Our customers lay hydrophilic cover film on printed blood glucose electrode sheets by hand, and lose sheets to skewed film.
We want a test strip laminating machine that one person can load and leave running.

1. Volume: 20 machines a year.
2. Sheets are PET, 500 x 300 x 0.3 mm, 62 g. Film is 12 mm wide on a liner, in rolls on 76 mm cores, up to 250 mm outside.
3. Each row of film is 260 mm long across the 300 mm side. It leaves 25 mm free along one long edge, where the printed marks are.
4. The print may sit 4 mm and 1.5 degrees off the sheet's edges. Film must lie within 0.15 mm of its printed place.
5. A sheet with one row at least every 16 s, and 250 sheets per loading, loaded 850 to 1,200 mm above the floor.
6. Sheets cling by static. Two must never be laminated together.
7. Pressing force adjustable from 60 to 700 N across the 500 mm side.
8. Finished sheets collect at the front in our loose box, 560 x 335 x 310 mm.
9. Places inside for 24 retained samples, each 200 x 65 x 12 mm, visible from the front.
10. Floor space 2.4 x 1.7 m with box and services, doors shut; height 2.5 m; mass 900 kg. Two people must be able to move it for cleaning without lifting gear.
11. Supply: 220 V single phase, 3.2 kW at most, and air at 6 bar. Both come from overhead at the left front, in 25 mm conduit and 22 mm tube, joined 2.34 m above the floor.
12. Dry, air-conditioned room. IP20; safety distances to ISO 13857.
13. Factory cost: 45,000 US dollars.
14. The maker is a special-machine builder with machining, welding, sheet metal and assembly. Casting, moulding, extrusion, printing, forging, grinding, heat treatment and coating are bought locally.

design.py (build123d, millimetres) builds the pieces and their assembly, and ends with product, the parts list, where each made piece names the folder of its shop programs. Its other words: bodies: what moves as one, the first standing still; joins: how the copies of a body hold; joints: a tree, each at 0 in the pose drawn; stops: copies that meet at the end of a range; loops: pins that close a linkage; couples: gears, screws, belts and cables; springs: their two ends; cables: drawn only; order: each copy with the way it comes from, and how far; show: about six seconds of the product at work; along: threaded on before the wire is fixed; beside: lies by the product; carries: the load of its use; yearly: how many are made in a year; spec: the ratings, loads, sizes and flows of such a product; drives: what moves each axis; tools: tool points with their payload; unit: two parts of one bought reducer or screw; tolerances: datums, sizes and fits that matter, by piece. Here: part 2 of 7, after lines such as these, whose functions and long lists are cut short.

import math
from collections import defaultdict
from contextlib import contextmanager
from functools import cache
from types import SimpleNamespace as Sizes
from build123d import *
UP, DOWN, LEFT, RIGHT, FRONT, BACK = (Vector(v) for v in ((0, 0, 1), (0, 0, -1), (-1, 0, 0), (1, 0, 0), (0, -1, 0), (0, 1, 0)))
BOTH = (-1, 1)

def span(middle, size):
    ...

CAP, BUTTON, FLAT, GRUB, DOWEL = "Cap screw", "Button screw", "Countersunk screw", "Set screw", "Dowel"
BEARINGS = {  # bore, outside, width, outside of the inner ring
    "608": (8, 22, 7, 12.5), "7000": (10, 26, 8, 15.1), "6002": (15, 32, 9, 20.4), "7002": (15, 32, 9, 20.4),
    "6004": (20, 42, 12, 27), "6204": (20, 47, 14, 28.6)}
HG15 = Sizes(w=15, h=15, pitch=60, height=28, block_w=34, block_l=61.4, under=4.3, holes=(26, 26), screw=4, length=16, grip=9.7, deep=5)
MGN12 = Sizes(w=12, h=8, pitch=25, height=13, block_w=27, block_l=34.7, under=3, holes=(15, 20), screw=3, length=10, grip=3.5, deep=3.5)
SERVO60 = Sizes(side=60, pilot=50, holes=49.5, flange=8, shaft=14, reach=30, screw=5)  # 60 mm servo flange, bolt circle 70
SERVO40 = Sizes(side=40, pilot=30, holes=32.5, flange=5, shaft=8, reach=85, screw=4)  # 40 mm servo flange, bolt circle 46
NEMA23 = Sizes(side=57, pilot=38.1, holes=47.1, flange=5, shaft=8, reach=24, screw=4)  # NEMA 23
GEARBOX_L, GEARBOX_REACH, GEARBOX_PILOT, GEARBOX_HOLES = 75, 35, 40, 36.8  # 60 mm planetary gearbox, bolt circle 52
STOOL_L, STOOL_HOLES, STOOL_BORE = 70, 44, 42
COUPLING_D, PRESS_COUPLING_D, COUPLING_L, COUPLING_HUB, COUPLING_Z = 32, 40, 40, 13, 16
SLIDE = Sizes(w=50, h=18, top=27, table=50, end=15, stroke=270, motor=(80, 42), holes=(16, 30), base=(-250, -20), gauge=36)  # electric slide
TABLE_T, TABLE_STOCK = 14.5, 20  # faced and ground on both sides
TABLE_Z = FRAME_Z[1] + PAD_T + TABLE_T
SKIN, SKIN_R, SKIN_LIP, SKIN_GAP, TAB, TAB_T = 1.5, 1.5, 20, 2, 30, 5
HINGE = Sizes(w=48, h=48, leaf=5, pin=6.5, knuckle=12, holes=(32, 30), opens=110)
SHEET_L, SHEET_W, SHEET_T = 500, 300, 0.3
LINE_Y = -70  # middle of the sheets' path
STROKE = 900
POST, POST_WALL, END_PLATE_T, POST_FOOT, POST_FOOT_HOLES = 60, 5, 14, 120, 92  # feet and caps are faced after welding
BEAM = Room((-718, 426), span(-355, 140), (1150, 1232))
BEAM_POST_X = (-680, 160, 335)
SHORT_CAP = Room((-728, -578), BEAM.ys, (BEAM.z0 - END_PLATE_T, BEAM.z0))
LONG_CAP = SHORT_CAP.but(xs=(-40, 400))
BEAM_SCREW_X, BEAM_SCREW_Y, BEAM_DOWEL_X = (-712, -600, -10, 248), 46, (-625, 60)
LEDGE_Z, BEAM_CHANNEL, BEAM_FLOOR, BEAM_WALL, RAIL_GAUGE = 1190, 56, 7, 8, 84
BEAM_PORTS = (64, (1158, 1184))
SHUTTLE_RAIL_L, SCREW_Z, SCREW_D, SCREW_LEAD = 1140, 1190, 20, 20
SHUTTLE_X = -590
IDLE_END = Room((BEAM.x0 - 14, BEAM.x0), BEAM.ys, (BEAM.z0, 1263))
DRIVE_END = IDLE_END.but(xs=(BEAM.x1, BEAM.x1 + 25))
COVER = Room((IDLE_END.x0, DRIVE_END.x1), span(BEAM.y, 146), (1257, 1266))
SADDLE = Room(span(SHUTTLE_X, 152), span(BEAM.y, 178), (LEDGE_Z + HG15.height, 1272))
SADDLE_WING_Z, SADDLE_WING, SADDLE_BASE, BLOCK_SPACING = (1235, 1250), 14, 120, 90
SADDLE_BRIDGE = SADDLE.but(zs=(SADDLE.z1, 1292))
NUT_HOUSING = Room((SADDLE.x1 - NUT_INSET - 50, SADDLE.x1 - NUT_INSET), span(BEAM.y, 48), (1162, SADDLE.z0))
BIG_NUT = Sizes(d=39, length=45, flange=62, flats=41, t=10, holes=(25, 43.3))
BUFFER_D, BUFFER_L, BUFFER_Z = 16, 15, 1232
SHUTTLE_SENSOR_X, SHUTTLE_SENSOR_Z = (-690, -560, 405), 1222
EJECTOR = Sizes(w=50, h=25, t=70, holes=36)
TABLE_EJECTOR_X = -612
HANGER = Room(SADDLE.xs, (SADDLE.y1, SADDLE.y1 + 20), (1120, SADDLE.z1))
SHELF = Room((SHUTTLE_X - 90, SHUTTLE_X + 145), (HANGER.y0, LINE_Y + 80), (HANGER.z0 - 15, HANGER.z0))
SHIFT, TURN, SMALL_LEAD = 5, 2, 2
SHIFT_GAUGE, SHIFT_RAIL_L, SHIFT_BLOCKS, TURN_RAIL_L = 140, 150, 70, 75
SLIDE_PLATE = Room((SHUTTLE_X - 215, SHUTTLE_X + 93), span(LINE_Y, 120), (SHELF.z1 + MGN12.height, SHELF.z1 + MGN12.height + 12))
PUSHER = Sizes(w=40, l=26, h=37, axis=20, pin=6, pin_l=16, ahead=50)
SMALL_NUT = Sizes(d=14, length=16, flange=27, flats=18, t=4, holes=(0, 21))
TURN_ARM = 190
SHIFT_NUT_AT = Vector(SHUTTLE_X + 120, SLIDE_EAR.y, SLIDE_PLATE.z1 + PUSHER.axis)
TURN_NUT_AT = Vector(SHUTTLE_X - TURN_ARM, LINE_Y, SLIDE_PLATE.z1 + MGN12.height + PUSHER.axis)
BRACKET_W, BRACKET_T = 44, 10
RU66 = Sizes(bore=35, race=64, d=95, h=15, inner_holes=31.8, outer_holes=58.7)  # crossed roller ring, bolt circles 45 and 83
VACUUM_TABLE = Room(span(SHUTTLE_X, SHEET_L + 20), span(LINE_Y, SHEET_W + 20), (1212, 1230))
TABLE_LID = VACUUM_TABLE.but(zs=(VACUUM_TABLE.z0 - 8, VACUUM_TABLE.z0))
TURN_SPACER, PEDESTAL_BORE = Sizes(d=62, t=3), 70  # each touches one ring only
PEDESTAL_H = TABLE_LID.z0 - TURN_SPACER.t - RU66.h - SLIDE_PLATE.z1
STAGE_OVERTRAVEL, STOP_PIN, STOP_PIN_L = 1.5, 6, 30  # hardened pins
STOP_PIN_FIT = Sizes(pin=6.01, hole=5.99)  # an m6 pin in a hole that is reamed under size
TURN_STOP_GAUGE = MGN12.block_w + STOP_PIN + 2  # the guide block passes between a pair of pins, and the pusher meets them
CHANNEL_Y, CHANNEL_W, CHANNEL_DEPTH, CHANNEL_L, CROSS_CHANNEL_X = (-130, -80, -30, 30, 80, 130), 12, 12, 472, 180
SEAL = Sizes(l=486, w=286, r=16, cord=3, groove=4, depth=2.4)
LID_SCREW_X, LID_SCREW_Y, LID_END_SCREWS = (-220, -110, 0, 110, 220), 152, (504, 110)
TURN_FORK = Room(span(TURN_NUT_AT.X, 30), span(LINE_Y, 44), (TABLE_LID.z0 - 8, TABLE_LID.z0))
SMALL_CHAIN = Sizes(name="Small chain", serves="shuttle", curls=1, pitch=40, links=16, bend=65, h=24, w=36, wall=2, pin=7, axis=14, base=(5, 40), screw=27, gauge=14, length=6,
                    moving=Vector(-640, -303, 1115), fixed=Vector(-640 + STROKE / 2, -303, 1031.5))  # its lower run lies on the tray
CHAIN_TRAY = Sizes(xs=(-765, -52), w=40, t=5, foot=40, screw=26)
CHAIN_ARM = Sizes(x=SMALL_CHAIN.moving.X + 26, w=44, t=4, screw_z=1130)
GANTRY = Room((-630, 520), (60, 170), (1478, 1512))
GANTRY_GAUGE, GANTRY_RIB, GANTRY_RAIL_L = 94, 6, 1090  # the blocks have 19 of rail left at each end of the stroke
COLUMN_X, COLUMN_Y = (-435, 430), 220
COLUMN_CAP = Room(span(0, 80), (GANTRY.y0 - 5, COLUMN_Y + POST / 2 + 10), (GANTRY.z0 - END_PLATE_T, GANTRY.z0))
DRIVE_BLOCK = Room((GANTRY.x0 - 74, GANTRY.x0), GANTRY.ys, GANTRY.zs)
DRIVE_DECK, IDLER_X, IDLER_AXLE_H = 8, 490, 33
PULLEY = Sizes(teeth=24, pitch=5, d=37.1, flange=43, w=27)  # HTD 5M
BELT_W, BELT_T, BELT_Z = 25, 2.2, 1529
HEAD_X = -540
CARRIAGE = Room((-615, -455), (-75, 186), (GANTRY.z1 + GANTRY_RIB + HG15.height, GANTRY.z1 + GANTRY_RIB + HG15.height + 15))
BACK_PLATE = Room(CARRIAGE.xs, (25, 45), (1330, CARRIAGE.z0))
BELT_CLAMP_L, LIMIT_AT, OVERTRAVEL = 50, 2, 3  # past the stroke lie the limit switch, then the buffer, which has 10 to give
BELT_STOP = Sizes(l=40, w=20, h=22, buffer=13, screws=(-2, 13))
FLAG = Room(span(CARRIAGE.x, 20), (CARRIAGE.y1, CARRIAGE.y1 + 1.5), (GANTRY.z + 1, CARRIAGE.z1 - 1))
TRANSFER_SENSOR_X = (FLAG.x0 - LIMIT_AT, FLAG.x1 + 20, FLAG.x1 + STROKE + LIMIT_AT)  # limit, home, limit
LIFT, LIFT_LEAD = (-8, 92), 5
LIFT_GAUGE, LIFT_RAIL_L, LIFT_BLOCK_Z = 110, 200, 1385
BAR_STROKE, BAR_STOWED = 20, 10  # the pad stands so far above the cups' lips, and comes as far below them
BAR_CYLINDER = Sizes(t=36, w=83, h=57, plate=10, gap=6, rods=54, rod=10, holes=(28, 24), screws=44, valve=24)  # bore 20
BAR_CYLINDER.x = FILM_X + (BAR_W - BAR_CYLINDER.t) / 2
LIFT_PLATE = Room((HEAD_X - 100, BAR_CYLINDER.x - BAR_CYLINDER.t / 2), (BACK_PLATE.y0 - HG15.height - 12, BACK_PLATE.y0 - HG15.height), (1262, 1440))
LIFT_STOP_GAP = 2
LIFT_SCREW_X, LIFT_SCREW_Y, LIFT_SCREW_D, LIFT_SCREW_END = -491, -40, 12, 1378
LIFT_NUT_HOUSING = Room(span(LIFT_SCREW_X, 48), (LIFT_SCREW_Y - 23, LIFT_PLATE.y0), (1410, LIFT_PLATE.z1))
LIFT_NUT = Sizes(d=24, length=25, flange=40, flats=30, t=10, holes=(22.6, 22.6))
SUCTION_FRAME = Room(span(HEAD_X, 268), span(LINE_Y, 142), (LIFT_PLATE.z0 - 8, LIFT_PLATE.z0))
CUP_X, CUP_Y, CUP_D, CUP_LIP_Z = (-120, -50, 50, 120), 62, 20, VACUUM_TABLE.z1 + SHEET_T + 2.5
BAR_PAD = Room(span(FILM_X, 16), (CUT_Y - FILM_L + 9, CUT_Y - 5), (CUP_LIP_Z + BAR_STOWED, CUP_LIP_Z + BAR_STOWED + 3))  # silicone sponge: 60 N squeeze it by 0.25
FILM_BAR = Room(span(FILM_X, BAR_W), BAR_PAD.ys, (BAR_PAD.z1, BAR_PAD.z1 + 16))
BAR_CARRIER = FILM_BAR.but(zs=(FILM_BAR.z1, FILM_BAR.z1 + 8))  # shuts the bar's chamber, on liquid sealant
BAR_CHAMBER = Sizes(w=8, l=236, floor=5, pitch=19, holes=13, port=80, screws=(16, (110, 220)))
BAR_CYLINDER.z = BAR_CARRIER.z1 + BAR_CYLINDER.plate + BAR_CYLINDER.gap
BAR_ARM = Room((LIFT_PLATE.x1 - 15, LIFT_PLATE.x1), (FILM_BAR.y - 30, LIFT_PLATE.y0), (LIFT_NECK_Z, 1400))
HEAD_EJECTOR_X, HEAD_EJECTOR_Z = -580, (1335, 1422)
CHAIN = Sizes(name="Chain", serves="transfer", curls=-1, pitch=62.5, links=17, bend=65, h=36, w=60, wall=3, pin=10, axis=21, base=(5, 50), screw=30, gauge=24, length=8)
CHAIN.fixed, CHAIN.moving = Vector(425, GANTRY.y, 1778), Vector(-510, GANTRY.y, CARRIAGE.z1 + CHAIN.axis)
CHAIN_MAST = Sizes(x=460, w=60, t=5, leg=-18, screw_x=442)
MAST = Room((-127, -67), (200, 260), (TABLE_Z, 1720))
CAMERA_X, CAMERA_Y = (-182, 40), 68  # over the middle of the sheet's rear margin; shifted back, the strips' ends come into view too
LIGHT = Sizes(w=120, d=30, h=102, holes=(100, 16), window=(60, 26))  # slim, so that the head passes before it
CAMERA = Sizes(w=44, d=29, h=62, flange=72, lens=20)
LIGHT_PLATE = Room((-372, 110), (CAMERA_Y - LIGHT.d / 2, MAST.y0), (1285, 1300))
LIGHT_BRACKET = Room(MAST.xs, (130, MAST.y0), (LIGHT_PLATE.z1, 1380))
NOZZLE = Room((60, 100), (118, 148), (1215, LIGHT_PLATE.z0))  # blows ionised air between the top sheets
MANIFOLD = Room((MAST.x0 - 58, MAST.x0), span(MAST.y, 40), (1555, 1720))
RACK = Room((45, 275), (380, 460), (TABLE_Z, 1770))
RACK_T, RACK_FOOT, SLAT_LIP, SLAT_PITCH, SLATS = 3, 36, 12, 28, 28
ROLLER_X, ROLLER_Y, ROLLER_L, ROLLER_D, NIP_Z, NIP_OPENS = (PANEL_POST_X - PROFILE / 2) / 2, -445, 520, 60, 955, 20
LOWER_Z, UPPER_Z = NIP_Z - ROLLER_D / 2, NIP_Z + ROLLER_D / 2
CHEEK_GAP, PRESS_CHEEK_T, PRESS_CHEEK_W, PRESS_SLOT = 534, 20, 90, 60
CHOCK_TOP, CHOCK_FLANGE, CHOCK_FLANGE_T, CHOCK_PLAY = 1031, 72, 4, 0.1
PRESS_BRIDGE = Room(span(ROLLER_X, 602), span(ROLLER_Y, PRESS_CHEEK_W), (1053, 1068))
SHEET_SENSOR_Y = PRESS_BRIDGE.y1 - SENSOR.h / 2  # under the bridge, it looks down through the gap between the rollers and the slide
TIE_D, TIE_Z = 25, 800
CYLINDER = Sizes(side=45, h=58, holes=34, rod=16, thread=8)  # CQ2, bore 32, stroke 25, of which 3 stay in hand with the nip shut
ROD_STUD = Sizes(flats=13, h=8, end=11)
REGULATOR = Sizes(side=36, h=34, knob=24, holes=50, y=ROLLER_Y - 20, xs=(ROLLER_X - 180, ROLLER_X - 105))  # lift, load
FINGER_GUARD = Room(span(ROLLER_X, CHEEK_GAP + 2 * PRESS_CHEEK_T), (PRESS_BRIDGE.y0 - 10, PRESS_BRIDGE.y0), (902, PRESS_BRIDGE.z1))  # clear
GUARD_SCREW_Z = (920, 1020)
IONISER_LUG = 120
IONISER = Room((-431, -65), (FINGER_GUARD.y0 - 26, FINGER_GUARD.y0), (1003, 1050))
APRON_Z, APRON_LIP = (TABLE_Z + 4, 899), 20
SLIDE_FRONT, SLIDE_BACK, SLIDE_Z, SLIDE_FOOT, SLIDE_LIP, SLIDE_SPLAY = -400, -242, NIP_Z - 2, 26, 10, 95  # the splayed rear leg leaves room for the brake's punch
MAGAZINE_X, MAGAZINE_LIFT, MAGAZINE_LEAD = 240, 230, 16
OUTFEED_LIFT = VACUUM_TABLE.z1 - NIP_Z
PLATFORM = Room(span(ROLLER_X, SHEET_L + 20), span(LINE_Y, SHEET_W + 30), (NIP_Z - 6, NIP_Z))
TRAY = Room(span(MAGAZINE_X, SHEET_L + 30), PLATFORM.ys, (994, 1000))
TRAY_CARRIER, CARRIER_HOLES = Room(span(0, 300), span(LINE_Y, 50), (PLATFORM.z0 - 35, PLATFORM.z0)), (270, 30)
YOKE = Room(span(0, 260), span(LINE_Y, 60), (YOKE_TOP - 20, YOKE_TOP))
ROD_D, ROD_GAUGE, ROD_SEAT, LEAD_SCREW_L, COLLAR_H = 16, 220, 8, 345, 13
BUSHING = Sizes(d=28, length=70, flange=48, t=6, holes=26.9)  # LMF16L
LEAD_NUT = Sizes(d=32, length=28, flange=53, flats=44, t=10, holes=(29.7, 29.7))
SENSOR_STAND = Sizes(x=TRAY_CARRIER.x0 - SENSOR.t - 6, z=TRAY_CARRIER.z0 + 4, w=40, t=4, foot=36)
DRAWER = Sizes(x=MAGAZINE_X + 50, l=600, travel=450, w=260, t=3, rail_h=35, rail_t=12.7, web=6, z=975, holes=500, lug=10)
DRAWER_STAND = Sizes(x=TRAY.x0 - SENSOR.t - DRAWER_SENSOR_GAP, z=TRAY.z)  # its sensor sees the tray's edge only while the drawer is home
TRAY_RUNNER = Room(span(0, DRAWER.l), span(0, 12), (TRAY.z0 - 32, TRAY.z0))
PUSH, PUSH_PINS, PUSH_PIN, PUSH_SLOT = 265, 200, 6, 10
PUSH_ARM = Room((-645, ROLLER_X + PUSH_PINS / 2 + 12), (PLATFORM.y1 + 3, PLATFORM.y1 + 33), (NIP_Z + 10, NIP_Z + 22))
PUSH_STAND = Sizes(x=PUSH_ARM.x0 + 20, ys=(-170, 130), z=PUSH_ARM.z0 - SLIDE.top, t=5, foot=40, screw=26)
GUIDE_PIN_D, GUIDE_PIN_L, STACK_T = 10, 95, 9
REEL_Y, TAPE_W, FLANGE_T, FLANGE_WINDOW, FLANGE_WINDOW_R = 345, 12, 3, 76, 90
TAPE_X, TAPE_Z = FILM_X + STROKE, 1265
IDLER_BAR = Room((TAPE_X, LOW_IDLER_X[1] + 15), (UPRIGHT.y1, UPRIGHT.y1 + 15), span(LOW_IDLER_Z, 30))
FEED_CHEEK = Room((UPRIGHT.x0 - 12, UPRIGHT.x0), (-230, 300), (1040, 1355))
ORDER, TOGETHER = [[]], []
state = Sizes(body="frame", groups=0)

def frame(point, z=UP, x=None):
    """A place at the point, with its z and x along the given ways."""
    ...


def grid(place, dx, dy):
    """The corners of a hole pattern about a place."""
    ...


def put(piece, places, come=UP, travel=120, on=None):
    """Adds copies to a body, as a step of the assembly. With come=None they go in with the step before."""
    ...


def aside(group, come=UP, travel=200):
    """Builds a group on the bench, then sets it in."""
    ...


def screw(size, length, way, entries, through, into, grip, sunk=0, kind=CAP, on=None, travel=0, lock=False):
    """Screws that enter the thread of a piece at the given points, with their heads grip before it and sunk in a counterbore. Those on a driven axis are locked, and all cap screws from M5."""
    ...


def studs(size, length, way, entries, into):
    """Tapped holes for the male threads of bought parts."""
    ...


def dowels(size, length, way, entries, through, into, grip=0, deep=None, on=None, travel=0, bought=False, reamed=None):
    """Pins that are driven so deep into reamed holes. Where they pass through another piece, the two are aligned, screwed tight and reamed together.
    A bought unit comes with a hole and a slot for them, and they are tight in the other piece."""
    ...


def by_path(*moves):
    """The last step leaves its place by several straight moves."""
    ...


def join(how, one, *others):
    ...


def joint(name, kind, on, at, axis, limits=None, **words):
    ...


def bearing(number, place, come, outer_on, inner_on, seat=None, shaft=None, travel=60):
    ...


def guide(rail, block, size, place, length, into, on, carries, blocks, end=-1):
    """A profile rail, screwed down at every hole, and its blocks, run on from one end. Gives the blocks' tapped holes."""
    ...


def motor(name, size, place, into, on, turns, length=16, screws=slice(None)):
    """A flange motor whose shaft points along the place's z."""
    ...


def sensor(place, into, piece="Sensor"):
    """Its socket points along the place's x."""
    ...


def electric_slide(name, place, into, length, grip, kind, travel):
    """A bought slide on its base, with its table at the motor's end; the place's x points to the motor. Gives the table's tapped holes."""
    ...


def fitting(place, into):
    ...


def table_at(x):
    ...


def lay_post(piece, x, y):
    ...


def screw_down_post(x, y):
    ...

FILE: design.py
def lay_press():
    put("Infeed slide", Pos(ROLLER_X, SLIDE_FRONT, TABLE_Z), on="frame")
    feet = [(ROLLER_X + s * 200, y, TABLE_Z) for s in BOTH for y in (SLIDE_FRONT - SLIDE_FOOT * 0.65, SLIDE_BACK + SLIDE_SPLAY + SLIDE_FOOT * 0.65)]
    screw(5, 12, DOWN, feet, "Infeed slide", "Left table", SKIN, kind=BUTTON)
    inner = {s: ROLLER_X + s * CHEEK_GAP / 2 for s in BOTH}
    middle = {s: inner[s] + s * PRESS_CHEEK_T / 2 for s in BOTH}
    cheeks = {-1: "Drive cheek", 1: "Idle cheek"}
    stool = frame((inner[-1] - PRESS_CHEEK_T, ROLLER_Y, LOWER_Z), LEFT)
    with aside("press", UP, 400):
        lower = put("Steel roller", frame((ROLLER_X, ROLLER_Y, LOWER_Z), LEFT), on="press roller")
        for s in BOTH:
            bearing("6204", frame((inner[s], ROLLER_Y, LOWER_Z), RIGHT * s), RIGHT * s, "frame", "press roller", shaft=lower, travel=80)
        with aside("drive cheek", LEFT, 80):
            put(cheeks[-1], frame((inner[-1], ROLLER_Y, TABLE_Z), LEFT, FRONT), on="frame")
            put("Press stool", stool, LEFT)
            screw(5, 20, LEFT, grid(stool, STOOL_HOLES, STOOL_HOLES), cheeks[-1], "Press stool", 12, PRESS_CHEEK_T - 12)
        put("Tie bar", frame((ROLLER_X, ROLLER_Y, TIE_Z), RIGHT), RIGHT)
        put(cheeks[1], frame((inner[1], ROLLER_Y, TABLE_Z), RIGHT), RIGHT)
        for s in BOTH:
            screw(8, 25, LEFT * s, [(inner[s], ROLLER_Y, TIE_Z)], cheeks[s], "Tie bar", 11, PRESS_CHEEK_T - 11)
        coupling = put("Press coupling", stool * Pos(0, 0, COUPLING_Z - 1), LEFT, 70, "press roller")
        gearbox = stool * Pos(0, 0, STOOL_L) * Rot(180, 0, 0)
        join("clamp", coupling, lower, put("Press gearbox output", gearbox, LEFT, 50))
        hub = put("Press gearbox input", gearbox, None, on="press rotor")
        put("Press gearbox", gearbox, None, on="frame")
        for p in grid(gearbox, SERVO60.holes, SERVO60.holes):
            screw(5, 16, RIGHT, [p], "Press gearbox", "Press stool", SERVO60.flange)
        join("clamp", hub, motor("Press motor", SERVO60, gearbox * Pos(0, 0, -GEARBOX_L), "Press gearbox", "frame", "press rotor"))
        with aside("upper roller", UP, 120):
            core = put("Roller core", frame((ROLLER_X, ROLLER_Y, UPPER_Z), RIGHT), on="nip roller")
            join("overmould", put("Roller cover", frame((ROLLER_X, ROLLER_Y, UPPER_Z), RIGHT), RIGHT, ROLLER_L + 40), core)
            for s in BOTH:
                seat = frame((inner[s] - s * CHOCK_FLANGE_T, ROLLER_Y, UPPER_Z), RIGHT * s, BACK * s)
                bearing("6204", seat, RIGHT * s, "nip", "nip roller", shaft=core)
                put("Chock", seat, RIGHT * s, 40, "nip")
        tops = [(middle[s], ROLLER_Y, CHOCK_TOP) for s in BOTH]
        studs(CYLINDER.thread, ROD_STUD.end, DOWN, tops, "Chock")
        put("Rod stud", [Pos(*p) for p in tops], UP, 20, "nip")
        with aside("bridge", UP, 120):
            put("Press bridge", PRESS_BRIDGE.at, on="frame")
            regulators = [Pos(x, REGULATOR.y, PRESS_BRIDGE.z1) for x in REGULATOR.xs]
            put("Nip regulator", regulators, UP, 20)
            screw(4, 10, DOWN, [p for place in regulators for p in grid(place, REGULATOR.holes, 0)], "Nip regulator", "Press bridge", 3, lock=True)
            sensor(frame((ROLLER_X, SHEET_SENSOR_Y, PRESS_BRIDGE.z0), DOWN, LEFT), "Press bridge")
        for s in BOTH:
            screw(6, 20, DOWN, grid(Pos(middle[s], ROLLER_Y, PRESS_BRIDGE.z0), 0, (PRESS_CHEEK_W + PRESS_SLOT) / 2), "Press bridge", cheeks[s], 8, PRESS_BRIDGE.dz - 8, on="frame")
            top = Pos(middle[s], ROLLER_Y, PRESS_BRIDGE.z1)
            studs(CYLINDER.thread, ROD_STUD.end, UP, [(middle[s], ROLLER_Y, CHOCK_TOP + ROD_STUD.h)], "Nip cylinder rod")
            put("Nip cylinder rod", top, UP, 70, "nip")
            put("Nip cylinder", top, None, on="frame")
            screw(5, 60, DOWN, grid(top, CYLINDER.holes, CYLINDER.holes), "Nip cylinder", "Press bridge", CYLINDER.h - 7, 7)
        put("Apron", Pos(ROLLER_X, PRESS_BRIDGE.y0, APRON_Z[0]), FRONT)
        for s in BOTH:
            screw(5, 12, BACK, [(middle[s], PRESS_BRIDGE.y0, z) for z in (APRON_Z[0] + 24, APRON_Z[1] - 24)], "Apron", cheeks[s], SKIN, kind=BUTTON)
        put("Finger guard", FINGER_GUARD.at, FRONT)
        for s in BOTH:
            screw(5, 20, BACK, [(middle[s], PRESS_BRIDGE.y0, z) for z in GUARD_SCREW_Z], "Finger guard", cheeks[s], FINGER_GUARD.dy, kind=BUTTON)
        put("Ioniser", IONISER.at, FRONT)
        screw(4, 25, BACK, [(IONISER.x + s * IONISER_LUG, PRESS_BRIDGE.y0, PRESS_BRIDGE.z) for s in BOTH], "Ioniser, Finger guard", "Press bridge", 3 + FINGER_GUARD.dy)
    for s in BOTH:
        screw(8, 30, UP, [(middle[s], ROLLER_Y + y, TABLE_Z) for y in (-5, 30)], "Left table", cheeks[s], TABLE_T, travel=140)
    joint("press roller", "hinge", "frame", (ROLLER_X, ROLLER_Y, LOWER_Z), RIGHT)
    joint("press rotor", "hinge", "frame", (gearbox * Pos(0, 0, -GEARBOX_L)).position, RIGHT)
    joint("nip", "slide", "frame", (ROLLER_X, ROLLER_Y, UPPER_Z), UP, (0, NIP_OPENS))
    joint("nip roller", "hinge", "nip", (ROLLER_X, ROLLER_Y, UPPER_Z), RIGHT)


GUIDE_PINS = [(s * 100, t * (SHEET_W + GUIDE_PIN_D + 1) / 2) for s in BOTH for t in BOTH] + [(s * (SHEET_L + GUIDE_PIN_D + 1) / 2, 0) for s in BOTH]
LIFT_X = {"magazine": MAGAZINE_X, "outfeed": ROLLER_X}


def lay_stand(piece, x, z):
    """A sensor on its stand, looking to the right."""
    stand = Pos(x, LINE_Y, TABLE_Z)
    with aside("sensor stand"):
        put(piece, stand, on="frame")
        sensor(frame((x, LINE_Y, z), RIGHT), piece)
    screw(5, 12, DOWN, grid(stand * Pos(12 - SENSOR_STAND.foot, 0), 0, SENSOR_STAND.w / 2), piece, table_at(x), SENSOR_STAND.t)


def lay_lift(name, lay_top, travel):
    """Two rods in ball bushings, raised by a stepper whose shaft is the ball screw. A sensor frees the shuttle only while the carrier is down."""
    x = LIFT_X[name]
    rod_x, table, here = span(x, ROD_GAUGE), table_at(x), Pos(x, 0, 0)
    bushings = [Pos(at, LINE_Y, TABLE_Z) for at in rod_x]
    put("Ball bushing", bushings, on="frame")
    screw(4, 16, DOWN, [p for b in bushings for p in grid(b, BUSHING.holes, BUSHING.holes)], "Ball bushing", table, BUSHING.t)
    drive = frame((x, LINE_Y, TABLE_Z), DOWN)
    put("Magazine motor rotor", drive, UP, LEAD_SCREW_L + 20, f"{name} screw")
    put("Magazine motor stator", drive, None, on="frame")
    screw(4, 16, DOWN, grid(drive, NEMA23.holes, NEMA23.holes), "Magazine motor stator", table, NEMA23.flange)
    lay_stand("Sensor stand", x + SENSOR_STAND.x, SENSOR_STAND.z)
    with aside(name, UP, 520):
        put("Tray carrier", here * TRAY_CARRIER.at, on=name)
        rods = put("Guide rod", [Pos(at, LINE_Y, YOKE.z1 - ROD_SEAT) for at in rod_x], DOWN, 20)
        screw(6, 30, DOWN, [(at, LINE_Y, TRAY_CARRIER.z0 + ROD_SEAT) for at in rod_x], "Tray carrier", "Guide rod", 18, TRAY_CARRIER.dz - ROD_SEAT - 18)
        for bar, at in zip(rods, rod_x):
            join("clamp", put("Stop collar", Pos(at, LINE_Y, TABLE_Z + BUSHING.length), DOWN, 400), bar)
        lay_top(grid(Pos(x, LINE_Y, TRAY_CARRIER.z1), *CARRIER_HOLES))
    if travel < OUTFEED_LIFT:
        for bar, at in zip(rods, rod_x):
            join("clamp", put("Stop collar", Pos(at, LINE_Y, TABLE_Z - TABLE_T - travel - COLLAR_H), DOWN, 70, name), bar)
    with aside("yoke", DOWN, 80):
        put("Yoke", here * YOKE.at, on=name)
        nut = Pos(x, LINE_Y, YOKE.z0)  # its flange carries the yoke from below, and leaves the buffers their stroke
        put("Magazine nut", nut, DOWN, 40)
        screw(4, 20, UP, grid(nut, *LEAD_NUT.holes), "Magazine nut", "Yoke", LEAD_NUT.t)
        buffers = grid(Pos(x, LINE_Y, YOKE.z1), ROD_GAUGE - 80, 0)
        studs(6, 8, DOWN, buffers, "Yoke")
        put("Buffer", [Pos(p) for p in buffers], UP, 10)
    screw(6, 25, UP, [(at, LINE_Y, YOKE.z1 - ROD_SEAT) for at in rod_x], "Yoke", "Guide rod", YOKE.dz - ROD_SEAT)
    joint(name, "slide", "frame", (rod_x[0], LINE_Y, TABLE_Z + BUSHING.length / 2), UP, (0, travel), **({"after": {"shuttle": STROKE, "head lift": 50}} if name == "outfeed" else {}))
    joint(f"{name} screw", "hinge", "frame", drive.position, UP)


def lay_drawer(holes):
    """The tray is drawn out through the hatch by its tongue, for loading."""
    put("Drawer bed", Pos(DRAWER.x, LINE_Y, TRAY_CARRIER.z1))
    screw(5, 12, DOWN, holes, "Drawer bed", "Tray carrier", DRAWER.t, kind=BUTTON)
    rails = {s: frame((DRAWER.x, LINE_Y + s * (DRAWER.w / 2 - DRAWER.t), DRAWER.z), FRONT * s, RIGHT) for s in BOTH}
    with aside("drawer", UP, 60):
        put("Tray", TRAY.at, on="drawer")
        pins = [(MAGAZINE_X + x, LINE_Y + y, TRAY.z1) for x, y in GUIDE_PINS]
        put("Guide pin", [Pos(*p) for p in pins])
        screw(5, 16, UP, pins, "Tray", "Guide pin", TRAY.dz)
        for s, rail in rails.items():
            y = rail.position.Y - s * (DRAWER.rail_t + TRAY_RUNNER.dy / 2)
            with aside("runner", DOWN, 40):
                put("Tray runner", Pos(DRAWER.x, y, TRAY_RUNNER.z), on="drawer")
                put("Drawer rail outer", rail, BACK * s, 20, "magazine")
                put("Drawer rail inner", rail, None, on="drawer")
                screw(4, 16, BACK * s, [(rail * Pos(k * DRAWER.holes / 2, 0, DRAWER.rail_t)).position for k in (-1, 0, 1)], "Tray runner", "Drawer rail inner", TRAY_RUNNER.dy)
            screw(5, 16, DOWN, [(x, y, TRAY.z0) for x in span(MAGAZINE_X, 0.8 * SHEET_L)], "Tray", "Tray runner", TRAY.dz, kind=FLAT)
        join("rests", put("Sheet stack", Pos(MAGAZINE_X, LINE_Y, TRAY.z1)), "Tray-1")
    for s, rail in rails.items():
        screw(4, 8, FRONT * s, grid(rail, DRAWER.holes, 16), "Drawer bed", "Drawer rail outer", DRAWER.t, kind=BUTTON, on="magazine")


def lay_platform(holes):
    put("Platform", PLATFORM.at)
    screw(5, 16, DOWN, holes, "Platform", "Tray carrier", PLATFORM.dz, kind=FLAT)


def lay_magazine():
    """The lift leaves its lowest place only while a sensor sees the tray pushed home."""
    lay_lift("magazine", lay_drawer, MAGAZINE_LIFT)
    lay_stand("Drawer stand", DRAWER_STAND.x, DRAWER_STAND.z)
    joint("drawer", "slide", "magazine", (DRAWER.x, LINE_Y + DRAWER.w / 2 - DRAWER.t - DRAWER.web, DRAWER.z), RIGHT, (0, DRAWER.travel), holds_by="hand", after={"hatch": HINGE.opens})


def lay_outfeed():
    """The platform takes the sheet from the head and sinks level with the nip; two pins then square the sheet and push it in."""
    lay_lift("outfeed", lay_platform, OUTFEED_LIFT)
    with aside("push unit"):
        put("Push stand", Pos(PUSH_STAND.x, 0, TABLE_Z), on="frame")
        holes = electric_slide("push", frame((PUSH_STAND.x, PUSH_ARM.y, PUSH_STAND.z), UP, BACK), "Push stand", 12, PUSH_STAND.t, CAP, PUSH)
        with aside("push arm", UP, 20):
            put("Push arm", PUSH_ARM.at, on="push")
            dowels(PUSH_PIN, 24, UP, grid(Pos(ROLLER_X, PUSH_ARM.y, PUSH_ARM.z0), PUSH_PINS, 0), "", "Push arm", deep=10.5)
        screw(4, 16, DOWN, holes, "Push arm", "Slide table", PUSH_ARM.dz)
    feet = [p for s, y in zip(BOTH, PUSH_STAND.ys) for p in grid(Pos(PUSH_STAND.x, y + s * PUSH_STAND.screw, TABLE_Z), SLIDE.w / 2, 0)]
    screw(5, 12, DOWN, feet, "Push stand", "Left table", PUSH_STAND.t, on="frame")


def lay_stage_drive(name, nut_at, base, base_z, on, carries):
    """A 100 W servo whose shaft is the ball screw, on its bracket, with the nut in its pusher."""
    face = frame(nut_at + FRONT * PUSHER.ahead, BACK)
    nut = frame(nut_at + BACK * PUSHER.l / 2, FRONT)
    with aside(name, UP, 60):
        put(f"{name} bracket", frame(face.position, BACK, LEFT), on=on)
        motor("Stage motor", SERVO40, face, f"{name} bracket", on, f"{name.lower()} rotor", 12, slice(None, None, 3))
        with aside("pusher", BACK, 60):
            pusher = put("Pusher", Pos(nut_at), on=carries)
            put("Stage nut", nut, BACK, 30)
            screw(3, 10, FRONT, grid(nut, *SMALL_NUT.holes), "Stage nut", "Pusher", SMALL_NUT.t)
    screw(4, 20, UP, grid(Pos(nut_at.X, face.position.Y + BRACKET_T / 2, base_z), 16, 0), base, f"{name} bracket", 10 if on == "shuttle" else 12, 5 if on == "shuttle" else 0, on=on)
    joint(f"{name.lower()} rotor", "hinge", on, face.position, BACK)
    return pusher


def lay_stage():
    put("Shelf", SHELF.at, on="shuttle")
    holes = []
    for x in span(SHUTTLE_X, SHIFT_GAUGE):
        holes += guide("Shift rail", "Small block", MGN12, frame((x, LINE_Y, SHELF.z1), UP, BACK), SHIFT_RAIL_L, "Shelf", "shuttle", "table shift", span(0, SHIFT_BLOCKS), 1)
    put("Slide plate", SLIDE_PLATE.at, on="table shift")
    screw(3, 10, DOWN, holes, "Slide plate", "Small block", 7, SLIDE_PLATE.dz - 7)
    dowels(STOP_PIN, STOP_PIN_L, DOWN, grid(Pos(SHUTTLE_X, LINE_Y, SHELF.z1), 0, SLIDE_PLATE.dy + 2 * (SHIFT + STAGE_OVERTRAVEL) + STOP_PIN), "", "Shelf", deep=10, on="shuttle", reamed=STOP_PIN_FIT.hole)
    grip, reach = 27.2, round(TURN_ARM * math.tan(math.radians(TURN)), 1)
    lay_stage_drive("Shift", SHIFT_NUT_AT, "Shelf", SHELF.z1, "shuttle", "table shift")
    screw(3, 35, DOWN, grid(frame((SHIFT_NUT_AT.X, SHIFT_NUT_AT.Y, SLIDE_PLATE.z1), UP, BACK), *MGN12.holes), "Pusher", "Slide plate", grip, PUSHER.h - grip, on="table shift")
    holes = guide("Turn rail", "Small block", MGN12, frame((TURN_NUT_AT.X, LINE_Y + 5, SLIDE_PLATE.z1), UP, BACK), TURN_RAIL_L, "Slide plate", "table shift", "turn pusher", (-5,), 1)
    stops = grid(Pos(TURN_NUT_AT.X, LINE_Y, SLIDE_PLATE.z1), TURN_STOP_GAUGE, round(PUSHER.l + 2 * (reach + STAGE_OVERTRAVEL) + STOP_PIN))
    dowels(STOP_PIN, STOP_PIN_L, DOWN, stops, "", "Slide plate", deep=9, on="table shift", reamed=STOP_PIN_FIT.hole)
    pusher = lay_stage_drive("Turn", TURN_NUT_AT, "Slide plate", SLIDE_PLATE.z1, "table shift", "turn pusher")
    screw(3, 30, DOWN, holes, "Pusher", "Small block", grip, PUSHER.h - grip, on="turn pusher")
    join("press", put("Turn pin", Pos(TURN_NUT_AT + UP * (PUSHER.h - PUSHER.axis - PUSHER.pin_l / 2)), UP, 20), pusher)
    base = Pos(SHUTTLE_X, LINE_Y, SLIDE_PLATE.z1)
    put("Pedestal", base, on="table shift")
    put("Cross roller outer", base * Pos(0, 0, PEDESTAL_H))
    put("Cross roller inner", base * Pos(0, 0, PEDESTAL_H), None, on="table turn")
    screw(4, 60, DOWN, grid(base, RU66.outer_holes, RU66.outer_holes), "Cross roller outer, Pedestal", "Slide plate", PEDESTAL_H + RU66.h - 5, 5, on="table shift")
    put("Turn spacer", Pos(SHUTTLE_X, LINE_Y, TABLE_LID.z0 - TURN_SPACER.t), UP, 20, "table turn")
    with aside("lid", UP, 40):
        put("Table lid", TABLE_LID.at, on="table turn")
        put("Turn fork", TURN_FORK.at, DOWN, 20)
        screw(4, 10, UP, grid(Pos(TURN_FORK.x, LINE_Y, TABLE_LID.z0), 0, 28), "Turn fork", "Table lid", 3.5, TURN_FORK.dz - 3.5)
        fitting(frame((SHUTTLE_X + CROSS_CHANNEL_X, LINE_Y + CHANNEL_Y[-2], TABLE_LID.z0), DOWN), "Table lid")
    ring_top = Pos(SHUTTLE_X, LINE_Y, TABLE_LID.z0 - TURN_SPACER.t)
    screw(4, 20, DOWN, grid(ring_top, RU66.inner_holes, RU66.inner_holes), "Table lid, Turn spacer", "Cross roller inner", TABLE_LID.dz + TURN_SPACER.t, kind=FLAT)  # the thread lock seals these
    with aside("table", UP, 30):
        put("Vacuum table", VACUUM_TABLE.at)
        put("Table seal", Pos(SHUTTLE_X, LINE_Y, VACUUM_TABLE.z0 + SEAL.depth - SEAL.cord / 2), DOWN, 10)
    sides = [(SHUTTLE_X + x, LINE_Y + s * LID_SCREW_Y, VACUUM_TABLE.z0) for x in LID_SCREW_X for s in BOTH if x or s > 0]
    for row in (sides, *[grid(Pos(x, LINE_Y, VACUUM_TABLE.z0), 0, LID_END_SCREWS[1]) for x in span(SHUTTLE_X, LID_END_SCREWS[0])]):
        screw(4, 16, UP, row, "Table lid", "Vacuum table", TABLE_LID.dz, kind=FLAT)
    join("rests", put("Sheet", Pos(SHUTTLE_X, LINE_Y, VACUUM_TABLE.z1), UP, 10), "Vacuum table-1")  # in work the vacuum holds it
    joint("table shift", "slide", "shuttle", (SHUTTLE_X, LINE_Y, SHELF.z1 + MGN12.h), BACK, (-SHIFT, SHIFT))
    joint("turn pusher", "slide", "table shift", TURN_NUT_AT, BACK, (-reach, reach))
    joint("table turn", "hinge", "table shift", (SHUTTLE_X, LINE_Y, TABLE_LID.z0 - TURN_SPACER.t - RU66.h / 2), UP)


def lay_fixed_end(name, number, locknut, screw_copy, seat, depth, stool, holder, grip, on, turns):
    """A ball screw's driven end: paired bearings, locknut, stool, coupling and servo. The seat's z points to the motor."""
    way, width = seat.z_axis.direction, BEARINGS[number][2]
    for k in range(2):
        bearing(number, seat * Pos(0, 0, k * width - depth), way, on, turns, shaft=screw_copy)
    put(locknut, seat * Pos(0, 0, 2 * width - depth), way, 40, turns)
    put(f"{name} shim", seat * Pos(0, 0, 2 * width - depth), way, 40, on)
    put(stool, seat, way, 60, on)
    screw(5, 20, way, grid(seat, STOOL_HOLES, STOOL_HOLES), holder, stool, *grip)
    coupling = put(f"{name} coupling", seat * Pos(0, 0, COUPLING_Z), way, 70, turns)
    join("clamp", coupling, screw_copy, motor(f"{name} motor", SERVO60, seat * Pos(0, 0, STOOL_L) * Rot(180, 0, 0), stool, on, turns))
    joint(turns, "hinge", on, seat.position, way)


SHUTTLE_SEAT, LIFT_SEAT = 15, 10  # depths of the paired bearings' seats

def lay_shuttle():
    for cap, room, xs in (("Short cap", SHORT_CAP, BEAM_POST_X[:1]), ("Long cap", LONG_CAP, BEAM_POST_X[1:])):
        with aside("trestle", LEFT if room.x < 0 else UP, 400):
            top = put(cap, room.at, on="frame")
            for x in xs:
                with aside("post", DOWN, 60):
                    join("weld", lay_post("Beam post", x, BEAM.y), top)
        for x in xs:
            screw_down_post(x, BEAM.y)
    with aside("chain tray"):
        put("Chain tray", Pos(0, SMALL_CHAIN.fixed.Y, TABLE_Z))
        lay_chain_end(SMALL_CHAIN, "anchor", SMALL_CHAIN.fixed, "Chain tray")
    by_path(UP * 100, BACK * 43, UP * 320)
    feet = [p for s, x in zip(BOTH, CHAIN_TRAY.xs) for p in grid(Pos(x + s * CHAIN_TRAY.screw, SMALL_CHAIN.fixed.Y, TABLE_Z), 0, CHAIN_TRAY.w / 2)]
    screw(5, 12, DOWN, feet, "Chain tray", "Left table", CHAIN_TRAY.t)
    with aside("shuttle module", UP, 200):
        put("Shuttle beam", BEAM.at)
        holes = []
        for y in span(BEAM.y, RAIL_GAUGE):
            holes += guide("Shuttle rail", "Rail block", HG15, Pos(BEAM.x, y, LEDGE_Z), SHUTTLE_RAIL_L, "Shuttle beam", "frame", "shuttle", span(SHUTTLE_X - BEAM.x, BLOCK_SPACING))
        with aside("screw set", UP, 130):
            ball_screw = put("Shuttle screw", frame((BEAM.x0, BEAM.y, SCREW_Z), RIGHT), on="shuttle screw")
            nut = frame((NUT_HOUSING.x1, BEAM.y, SCREW_Z), LEFT)
            put("Shuttle nut", nut, None, on="shuttle")
            put("Nut housing", NUT_HOUSING.at, LEFT, 240)
            screw(5, 20, LEFT, grid(nut, *BIG_NUT.holes), "Shuttle nut", "Nut housing", BIG_NUT.t)
            bearing("6002", frame((BEAM.x0, BEAM.y, SCREW_Z), LEFT), LEFT, "frame", "shuttle screw", shaft=ball_screw)  # pressed by its inner ring, with the bare drive end of the screw on the anvil
            put("Drive end", DRIVE_END.at, RIGHT, on="frame")
            lay_fixed_end("Shuttle", "7002", "Locknut M15", ball_screw, frame((DRIVE_END.x1, BEAM.y, SCREW_Z), RIGHT), SHUTTLE_SEAT, "Shuttle stool", "Drive end", (11, DRIVE_END.dx - 11), "frame", "shuttle screw")
        put("Idle end", IDLE_END.at, LEFT, 40, "frame")
        for end, room, way, x in (("Idle end", IDLE_END, RIGHT, BEAM.x0), ("Drive end", DRIVE_END, LEFT, BEAM.x1)):
            screw(5, 20, way, [(x, BEAM.y + s * BEAM_PORTS[0], z) for s in BOTH for z in BEAM_PORTS[1]], end, "Shuttle beam", 8, room.dx - 8)
            dowels(6, 16, way, [(x, BEAM.y + s * BEAM_PORTS[0], sum(BEAM_PORTS[1]) / 2) for s in BOTH], end, "Shuttle beam", room.dx)
            buffers = [(x, y, BUFFER_Z) for y in span(BEAM.y, RAIL_GAUGE)]
            studs(6, 8, -way, buffers, end)
            put("Buffer", [frame(p, way) for p in buffers], way, 10)
        for x in SHUTTLE_SENSOR_X:
            sensor(frame((x, BEAM.y1, SHUTTLE_SENSOR_Z), BACK, RIGHT if x > 0 else LEFT), "Shuttle beam")
        put("Saddle", SADDLE.at, on="shuttle")
        base = SADDLE_WING_Z[1] - SADDLE.z0
        screw(4, 16, DOWN, holes, "Saddle", "Rail block", 12, base - 12)
        screw(5, 20, DOWN, grid(Pos(NUT_HOUSING.x - 5, BEAM.y, SADDLE.z0), 24, 38), "Saddle", "Nut housing", 12, base - 12)
        put("Beam cover", COVER.at, on="frame")
        for end, room in (("Idle end", IDLE_END), ("Drive end", DRIVE_END)):
            screw(4, 12, DOWN, grid(Pos(room.x, BEAM.y, room.z1), 0, 100), "Beam cover", end, COVER.z1 - room.z1, kind=BUTTON, lock=True)
        put("Saddle bridge", SADDLE_BRIDGE.at, on="shuttle")
        screw(6, 20, DOWN, grid(Pos(SHUTTLE_X, BEAM.y, SADDLE.z1), 80, SADDLE.dy - SADDLE_WING), "Saddle bridge", "Saddle", 10, SADDLE_BRIDGE.dz - 10)
        ejector = Pos(TABLE_EJECTOR_X, BEAM.y, SADDLE_BRIDGE.z1)
        put("Table ejector", ejector)
        screw(4, 16, DOWN, grid(ejector, EJECTOR.holes, 0), "Table ejector", "Saddle bridge", 8, EJECTOR.t - 8)
    for x in BEAM_SCREW_X:
        screw(6, 25, UP, grid(Pos(x, BEAM.y, BEAM.z0), 0, 2 * BEAM_SCREW_Y), "Short cap" if x < SHORT_CAP.x1 else "Long cap", "Shuttle beam", END_PLATE_T, on="frame")
    for cap, x in zip(("Short cap", "Long cap"), BEAM_DOWEL_X):
        dowels(6, 16, UP, [(x, BEAM.y - BEAM_SCREW_Y, BEAM.z0)], cap, "Shuttle beam", END_PLATE_T, 7)
    with aside("hanger", BACK, 120):
        put("Hanger", HANGER.at, on="shuttle")
        put("Chain arm", Pos(CHAIN_ARM.x, HANGER.y0, SMALL_CHAIN.moving.Z - SMALL_CHAIN.axis), FRONT, 20)
        screw(5, 12, BACK, grid(frame((CHAIN_ARM.x, HANGER.y0, CHAIN_ARM.screw_z), FRONT), 26, 0), "Chain arm", "Hanger", CHAIN_ARM.t)
        lay_chain_end(SMALL_CHAIN, "driver", SMALL_CHAIN.moving, "Chain arm")
    screw(6, 20, FRONT, [(SHUTTLE_X + s * 60, HANGER.y0, z) for s in BOTH for z in (SADDLE_WING_Z[0] + 8, SADDLE.z1 - 10)], "Hanger", "Saddle", 10, HANGER.dy - 10)
    dowels(6, 16, FRONT, grid(frame((SHUTTLE_X, HANGER.y0, SADDLE_WING_Z[0] + 8), BACK), 60, 0), "Hanger", "Saddle", HANGER.dy)
    with aside("stage"):
        lay_stage()
    by_path(BACK * 23, UP * 300)
    screw(8, 25, UP, [(SHUTTLE_X + x, HANGER.y, HANGER.z0) for x in (-60, -25, 25, 60)], "Shelf", "Hanger", 8, SHELF.dz - 8, on="shuttle")
    joint("shuttle", "slide", "frame", (SHUTTLE_X, BEAM.y, LEDGE_Z + HG15.h), RIGHT, (0, STROKE))
    lay_chain(SMALL_CHAIN)


def lay_stop(place, into):
    """A stop block on the face that the place's z leaves, with its buffer at the end that x points away from."""
    up, along = place.z_axis.direction, place.x_axis.direction
    put("Belt stop", place * Pos(BELT_STOP.l / 2, 0, BELT_STOP.h / 2), up, 40)
    screw(5, 30, -up, [(place * Pos(BELT_STOP.l / 2 + x, 0)).position for x in BELT_STOP.screws], "Belt stop", into, BELT_STOP.h, kind=FLAT, lock=True)
    buffer = (place * Pos(0, 0, BELT_STOP.buffer)).position
    studs(6, 8, along, [buffer], "Belt stop")
    put("Buffer", frame(buffer, -along), -along, 10)


def lay_film_bar():
    """The bar has a guided cylinder of its own, which stows it while sheets are carried and limits its force while it presses."""
    c, seat = BAR_CYLINDER, Pos(BAR_CYLINDER.x, FILM_BAR.y, BAR_CYLINDER.z)
    with aside("film bar", FRONT, 40):
        put("Bar arm", BAR_ARM.at, on="head lift")
        put("Bar slide", seat, RIGHT, 20, "film bar")
        put("Bar cylinder", seat, None, on="head lift")
        screw(5, 40, LEFT, grid(frame((BAR_ARM.x1, FILM_BAR.y, c.z + c.h - 24), RIGHT), *c.holes), "Bar cylinder", "Bar arm", c.t - 5.5, 5.5)
        put("Bar carrier", BAR_CARRIER.at, DOWN, 20, "film bar")
        screw(5, 16, UP, grid(Pos(FILM_BAR.x, FILM_BAR.y, BAR_CARRIER.z1), 0, c.screws - 12), "Bar carrier", "Bar slide", BAR_CARRIER.dz, kind=FLAT)
        join("glue", put("Film bar", FILM_BAR.at, DOWN, 30), put("Bar pad", BAR_PAD.at, DOWN, 10))
        across, alongs = BAR_CHAMBER.screws
        screw(3, 16, DOWN, [p for along in alongs for p in grid(Pos(FILM_BAR.x, FILM_BAR.y, FILM_BAR.z1), across, along)], "Bar carrier", "Film bar", BAR_CARRIER.dz)
        fitting(Pos(FILM_BAR.x, FILM_BAR.y - BAR_CHAMBER.port, BAR_CARRIER.z1), "Bar carrier")
    screw(6, 25, FRONT, [(BAR_ARM.x, BAR_ARM.y1, BAR_ARM.z + k * 40) for k in (-1, 0, 1)], "Lift plate", "Bar arm", LIFT_PLATE.dy, on="head lift")
    joint("film bar", "slide", "head lift", seat.position, UP, (-BAR_STROKE, 0), after={"head lift": BAR_STROKE})


def lay_head():
    put("Carriage", CARRIAGE.at, on="transfer")
    ball_screw = put("Lift screw", Pos(LIFT_SCREW_X, LIFT_SCREW_Y, LIFT_SCREW_END), DOWN, 70, "lift screw")
    nut = Pos(LIFT_SCREW_X, LIFT_SCREW_Y, LIFT_NUT_HOUSING.z0)
    lay_fixed_end("Lift", "7000", "Locknut M10", ball_screw, Pos(LIFT_SCREW_X, LIFT_SCREW_Y, CARRIAGE.z1), LIFT_SEAT, "Lift stool", "Carriage", (9, CARRIAGE.dz - 9), "transfer", "lift screw")
    with aside("lift slide", BACK, 100):
        put("Back plate", BACK_PLATE.at, on="transfer")
        holes = []
        for x in span(CARRIAGE.x, LIFT_GAUGE):
            holes += guide("Lift rail", "Rail block", HG15, frame((x, BACK_PLATE.y0, BACK_PLATE.z), FRONT, UP), LIFT_RAIL_L, "Back plate", "transfer", "head lift", (LIFT_BLOCK_Z - BACK_PLATE.z,))
        state.body, low = "transfer", BACK_PLATE.z0 + BELT_STOP.l
        lay_stop(frame((CARRIAGE.x, BACK_PLATE.y0, low), FRONT, DOWN), "Back plate")
        with aside("lift plate", FRONT, 60):  # its stop block lands on the lower buffer, and its own buffer meets the carriage
            put("Lift plate", LIFT_PLATE.at, on="head lift")
            lay_stop(frame((CARRIAGE.x, LIFT_PLATE.y1, low + BUFFER_L + LIFT_STOP_GAP - LIFT[0] + BELT_STOP.l), BACK, DOWN), "Lift plate")
        screw(4, 12, BACK, holes, "Lift plate", "Rail block", 8, LIFT_PLATE.dy - 8)
    screw(6, 20, DOWN, [(CARRIAGE.x + x, BACK_PLATE.y, CARRIAGE.z0) for x in (-66, -22, 22, 66)], "Carriage", "Back plate", 8, CARRIAGE.dz - 8, on="transfer")
    with aside("lift nut", DOWN, 70):
        put("Lift nut housing", LIFT_NUT_HOUSING.at, on="head lift")
        put("Lift nut", nut, DOWN, 40)
        screw(4, 20, UP, grid(nut, *LIFT_NUT.holes), "Lift nut", "Lift nut housing", LIFT_NUT.t)
    screw(4, 45, BACK, grid(frame((LIFT_SCREW_X, LIFT_PLATE.y0, LIFT_NUT_HOUSING.z), FRONT), 37, 16), "Lift nut housing", "Lift plate", 38, LIFT_NUT_HOUSING.dy - 38)
    for z in HEAD_EJECTOR_Z:
        ejector = frame((HEAD_EJECTOR_X, LIFT_PLATE.y0, z), FRONT)
        put("Head ejector", ejector, FRONT)
        screw(4, 16, BACK, grid(ejector, EJECTOR.holes, 0), "Head ejector", "Lift plate", 8, EJECTOR.t - 8)
    with aside("suction frame", DOWN, 60):
        put("Suction frame", SUCTION_FRAME.at)
        stems = [(HEAD_X + x, LINE_Y + s * CUP_Y, SUCTION_FRAME.z0) for x in CUP_X for s in BOTH]
        studs(8, 12, UP, stems, "Suction frame")
        put("Cup stem", [Pos(*p) for p in stems], DOWN, 40)
        put("Suction cup", [Pos(*p) for p in stems], None)
    screw(5, 20, UP, [(HEAD_X + x, LIFT_PLATE.y, LIFT_PLATE.z0) for x in (-24, 0, 24)], "Suction frame", "Lift plate", SUCTION_FRAME.dz, kind=FLAT)
    lay_film_bar()
    clamp = Pos(CARRIAGE.x, GANTRY.y - (PULLEY.d + BELT_T) / 2, CARRIAGE.z0)
    put("Belt clamp", clamp, DOWN, 40, "transfer")
    screw(4, 16, DOWN, grid(clamp * Pos(0, 9), 36, 0), "Carriage", "Belt clamp", 8, CARRIAGE.dz - 8)
    put("Sensor flag", FLAG.at, BACK, 10)
    screw(3, 10, FRONT, grid(frame((FLAG.x, FLAG.y0, CARRIAGE.z), BACK), 10, 0), "Sensor flag", "Carriage", FLAG.dy)
    joint("head lift", "slide", "transfer", (CARRIAGE.x, BACK_PLATE.y0 - HG15.h, LIFT_BLOCK_Z), UP, LIFT)


def chain_bends(chain, travel):
    """The angle at each pin of a drag chain, from its fixed end on: a straight run, which lies on a tray or falls from a mast, the bend, and a flat run."""
    flat, rise, radius = travel / 2, 0, chain.pitch
    for _ in range(60):
        headings = [max(rise, math.pi - max(0, (k + 0.5) * chain.pitch - flat) / radius) for k in range(chain.links)]
        reach = Vector(1 + sum(map(math.cos, headings)), 0, -chain.curls * sum(map(math.sin, headings))) * chain.pitch
        miss = chain.moving + RIGHT * travel + reach - chain.fixed
        flat += miss.X / 2
        if chain.curls > 0:
            radius += miss.Z / 2
        else:
            rise -= miss.Z / (chain.links * chain.pitch)
    return [chain.curls * math.degrees(b - a) for a, b in zip([0, *headings[::-1]], headings[::-1])]


def in_place(how):
    ORDER[-1][-1] = {"put": ORDER[-1][-1]["put"], "in_place": how}


def lay_chain_end(chain, end, at, into, on=None):
    put(f"{chain.name} {end}", Pos(at), UP, 40, on)
    screw(4, chain.length, DOWN, grid(Pos(at) * Pos(chain.screw, 0, -chain.axis), 0, chain.gauge), f"{chain.name} {end}", into, chain.wall, kind=BUTTON, travel=50, lock=True)


def lay_chain(chain):
    # Each link's cheeks are sprung over the pins of the one before, and the first link is drawn fast to its anchor
    place, piece = Pos(chain.fixed), f"{chain.name} link"
    join("linked", put(piece, place, on="frame"), f"{chain.name} anchor-1")
    in_place("opened")
    for k, bend in enumerate(chain_bends(chain, 0)):
        on, place = state.body, place * Pos(-chain.pitch, 0) * Rot(0, bend, 0)
        put(piece, place, on=f"{piece.lower()} {k + 1}")
        in_place("opened")
        joint(state.body, "hinge", on, place.position, BACK, sorted(chain.curls * limit - bend for limit in (-2, chain.bend)), limp=True)


def lay_transfer():
    for x in COLUMN_X:
        with aside("column", UP, 100):
            join("weld", lay_post("Column", x, COLUMN_Y), put("Column cap", Pos(x, 0, 0) * COLUMN_CAP.at))
        screw_down_post(x, COLUMN_Y)
    gearbox = Pos(DRIVE_BLOCK.x, GANTRY.y, GANTRY.z1 - DRIVE_DECK)
    idler = Pos(IDLER_X, GANTRY.y, GANTRY.z1)
    with aside("gantry", UP, 300):
        put("Gantry beam", GANTRY.at)
        holes, middle = [], CARRIAGE.x + STROKE / 2
        for y in span(GANTRY.y, GANTRY_GAUGE):
            holes += guide("Gantry rail", "Rail block", HG15, Pos(middle, y, GANTRY.z1 + GANTRY_RIB), GANTRY_RAIL_L, "Gantry beam", "frame", "transfer", span(CARRIAGE.x - middle, BLOCK_SPACING))
        put("Drive block", DRIVE_BLOCK.at, LEFT, on="frame")
        screw(6, 40, RIGHT, [(GANTRY.x0, y, GANTRY.z0 + z) for y in span(GANTRY.y, GANTRY_GAUGE) for z in (9, 23)], "Drive block", "Gantry beam", 28, DRIVE_BLOCK.dx - 28)
        output = put("Transfer gearbox output", gearbox, DOWN, 80, "transfer pulley")
        hub = put("Transfer gearbox input", gearbox, None, on="transfer rotor")
        put("Transfer gearbox", gearbox, None, on="frame")
        screw(5, 16, DOWN, grid(gearbox, GEARBOX_HOLES, GEARBOX_HOLES), "Drive block", "Transfer gearbox", DRIVE_DECK, kind=FLAT)
        join("clamp", hub, motor("Transfer motor", SERVO60, gearbox * Pos(0, 0, -GEARBOX_L), "Transfer gearbox", "frame", "transfer rotor"))
        join("clamp", put("Drive pulley", Pos(DRIVE_BLOCK.x, GANTRY.y, BELT_Z), UP, 40, "transfer pulley"), output)
        put("Idler pulley", idler, UP, 40, "transfer idler")
        put("Idler axle", idler, None, on="frame")
        screw(8, 45, DOWN, [idler.position], "Idler axle", "Gantry beam", IDLER_AXLE_H)
        put("Belt", Pos((DRIVE_BLOCK.x + IDLER_X) / 2, GANTRY.y, BELT_Z))
        in_place("wound")  # an open length whose ends meet in the belt clamp, drawn closed
        for x, way in zip(TRANSFER_SENSOR_X, (LEFT, RIGHT, LEFT)):
            sensor(frame((x, GANTRY.y1, GANTRY.z + 6), BACK, way), "Gantry beam")
        for s, x in zip(BOTH, span(middle, STROKE + BELT_CLAMP_L + 2 * (OVERTRAVEL + BUFFER_L))):
            lay_stop(frame((x, GANTRY.y, GANTRY.z1), UP, RIGHT * s), "Gantry beam")
        with aside("head", UP, 350):
            lay_head()
        screw(4, 12, DOWN, holes, "Carriage", "Rail block", 8, CARRIAGE.dz - 8, on="transfer")
    screw(6, 25, UP, [p for x in COLUMN_X for p in grid(Pos(x, GANTRY.y, GANTRY.z0), 50, GANTRY_GAUGE)], "Column cap", "Gantry beam", END_PLATE_T, on="frame")
    dowels(6, 16, UP, [(x, GANTRY.y - GANTRY_GAUGE / 2, GANTRY.z0) for x in COLUMN_X], "Column cap", "Gantry beam", END_PLATE_T)
    put("Chain mast", Pos(CHAIN_MAST.x, COLUMN_Y, GANTRY.z0))
    screw(6, 16, DOWN, grid(Pos(CHAIN_MAST.screw_x, COLUMN_Y + 13, GANTRY.z0), 0, 16), "Chain mast", "Column cap", CHAIN_MAST.t)
    lay_chain_end(CHAIN, "anchor", CHAIN.fixed, "Chain mast", "frame")
    lay_chain_end(CHAIN, "driver", CHAIN.moving, "Carriage", "transfer")
    lay_chain(CHAIN)
    joint("transfer", "slide", "frame", (CARRIAGE.x, GANTRY.y, CARRIAGE.z0 - 13), RIGHT, (0, STROKE), after={"head lift": 50})
    joint("transfer pulley", "hinge", "frame", gearbox.position, UP)
    joint("transfer rotor", "hinge", "frame", (gearbox * Pos(0, 0, -GEARBOX_L)).position, UP)
    joint("transfer idler", "hinge", "frame", idler.position + UP * 17, UP)


def lay_cameras():
    with aside("camera mast", BACK, 300):
        put("Camera mast", MAST.at, on="frame")
        put("Light bracket", LIGHT_BRACKET.at, FRONT)
        screw(6, 70, FRONT, grid(frame((MAST.x, MAST.y0, LIGHT_BRACKET.z + 8), BACK), 40, 44), "Camera mast", "Light bracket", MAST.dy)
        put("Light plate", LIGHT_PLATE.at, FRONT)
        under = Pos(MAST.x, LIGHT_BRACKET.y, LIGHT_BRACKET.z0)
        screw(6, 25, UP, grid(under, 40, 44), "Light plate", "Light bracket", LIGHT_PLATE.dz)
        dowels(6, 16, UP, grid(under, 0, 44), "Light plate", "Light bracket", LIGHT_PLATE.dz)
        put("Air nozzle", NOZZLE.at, DOWN, 20)
        screw(4, 25, DOWN, grid(Pos(NOZZLE.x, NOZZLE.y, NOZZLE.z1), NOZZLE.dx - 14, 0), "Light plate", "Air nozzle", LIGHT_PLATE.dz)
        for x in CAMERA_X:
            light = Pos(x, CAMERA_Y, LIGHT_PLATE.z1)
            put("Camera light", light)
            screw(4, 20, UP, grid(light, *LIGHT.holes), "Light plate", "Camera light", LIGHT_PLATE.dz, kind=FLAT, lock=True)
            put("Camera", light * Pos(0, 0, LIGHT.h))
            screw(4, 10, DOWN, grid(light * Pos(0, 0, LIGHT.h), CAMERA.flange - 12, 0), "Camera", "Camera light", 4, lock=True)
        for s, x in zip(BOTH, LIGHT_PLATE.xs):  # one finds a double sheet on the table by its height, the other the top of the stack
            sensor(frame((x, LIGHT_PLATE.y0 + 18, LIGHT_PLATE.z), RIGHT * s), "Light plate", "Height sensor")
        put("Valve manifold", MANIFOLD.at, LEFT)
        screw(5, 20, RIGHT, grid(frame((MAST.x0, MAST.y, MANIFOLD.z), LEFT), 0, MANIFOLD.dz - 12), "Valve manifold", "Camera mast", 10)
    by_path(UP * 8, BACK * 300)
    screw(8, 30, UP, grid(Pos(MAST.x, MAST.y, TABLE_Z), 38, 38), "Left table", "Camera mast", TABLE_T, travel=200)


def lay_rack():
    with aside("rack", UP, 100):  # TIG welded
        sides = [put("Rack side", frame((RACK.x0, RACK.y, TABLE_Z), UP, LEFT))]
        slats = put("Rack slat", [Pos(RACK.x, RACK.y0, RACK.z1 - k * SLAT_PITCH) for k in range(SLATS)], RIGHT)
        sides.append(put("Rack side", frame((RACK.x1, RACK.y, TABLE_Z), UP, RIGHT), RIGHT))
        for slat in slats:
            join("weld", slat, *sides)
        join("weld", put("Rack back", Pos(RACK.x, RACK.y1, RACK.z1), BACK), *sides)
    screw(6, 12, DOWN, grid(Pos(RACK.x, RACK.y, TABLE_Z), RACK.dx + RACK_FOOT, RACK.dy - 30), "Rack side", "Right table", RACK_T)


def lay_idler(name, stud, foot, reach, plate, grip):
    """A roller on two ball bearings, on a stud whose z points away from its plate."""
    way, seat = foot.z_axis.direction, foot * Pos(0, 0, reach)
    put(stud, foot, way, 20, "frame")
    screw(6, 20, way, [foot.position], plate, stud, *grip)
    with aside("idler", way, 30):
        roller = put("Idler roller", seat, on=name)
        for k in range(2):
            bearing("608", seat * Pos(0, 0, 7 * k), way, name, "frame", seat=roller, travel=20)
    screw(5, 8, -way, [(seat * Pos(0, 0, 14)).position], "", stud, 0, kind=BUTTON, on="frame", lock=True)
    joint(name, "hinge", "frame", (seat * Pos(0, 0, 7)).position, way)


LONG_STUD, SHORT_STUD = REEL_Y - 5 - IDLER_BAR.y1, FEED_CHEEK.x0 - TAPE_X - 5
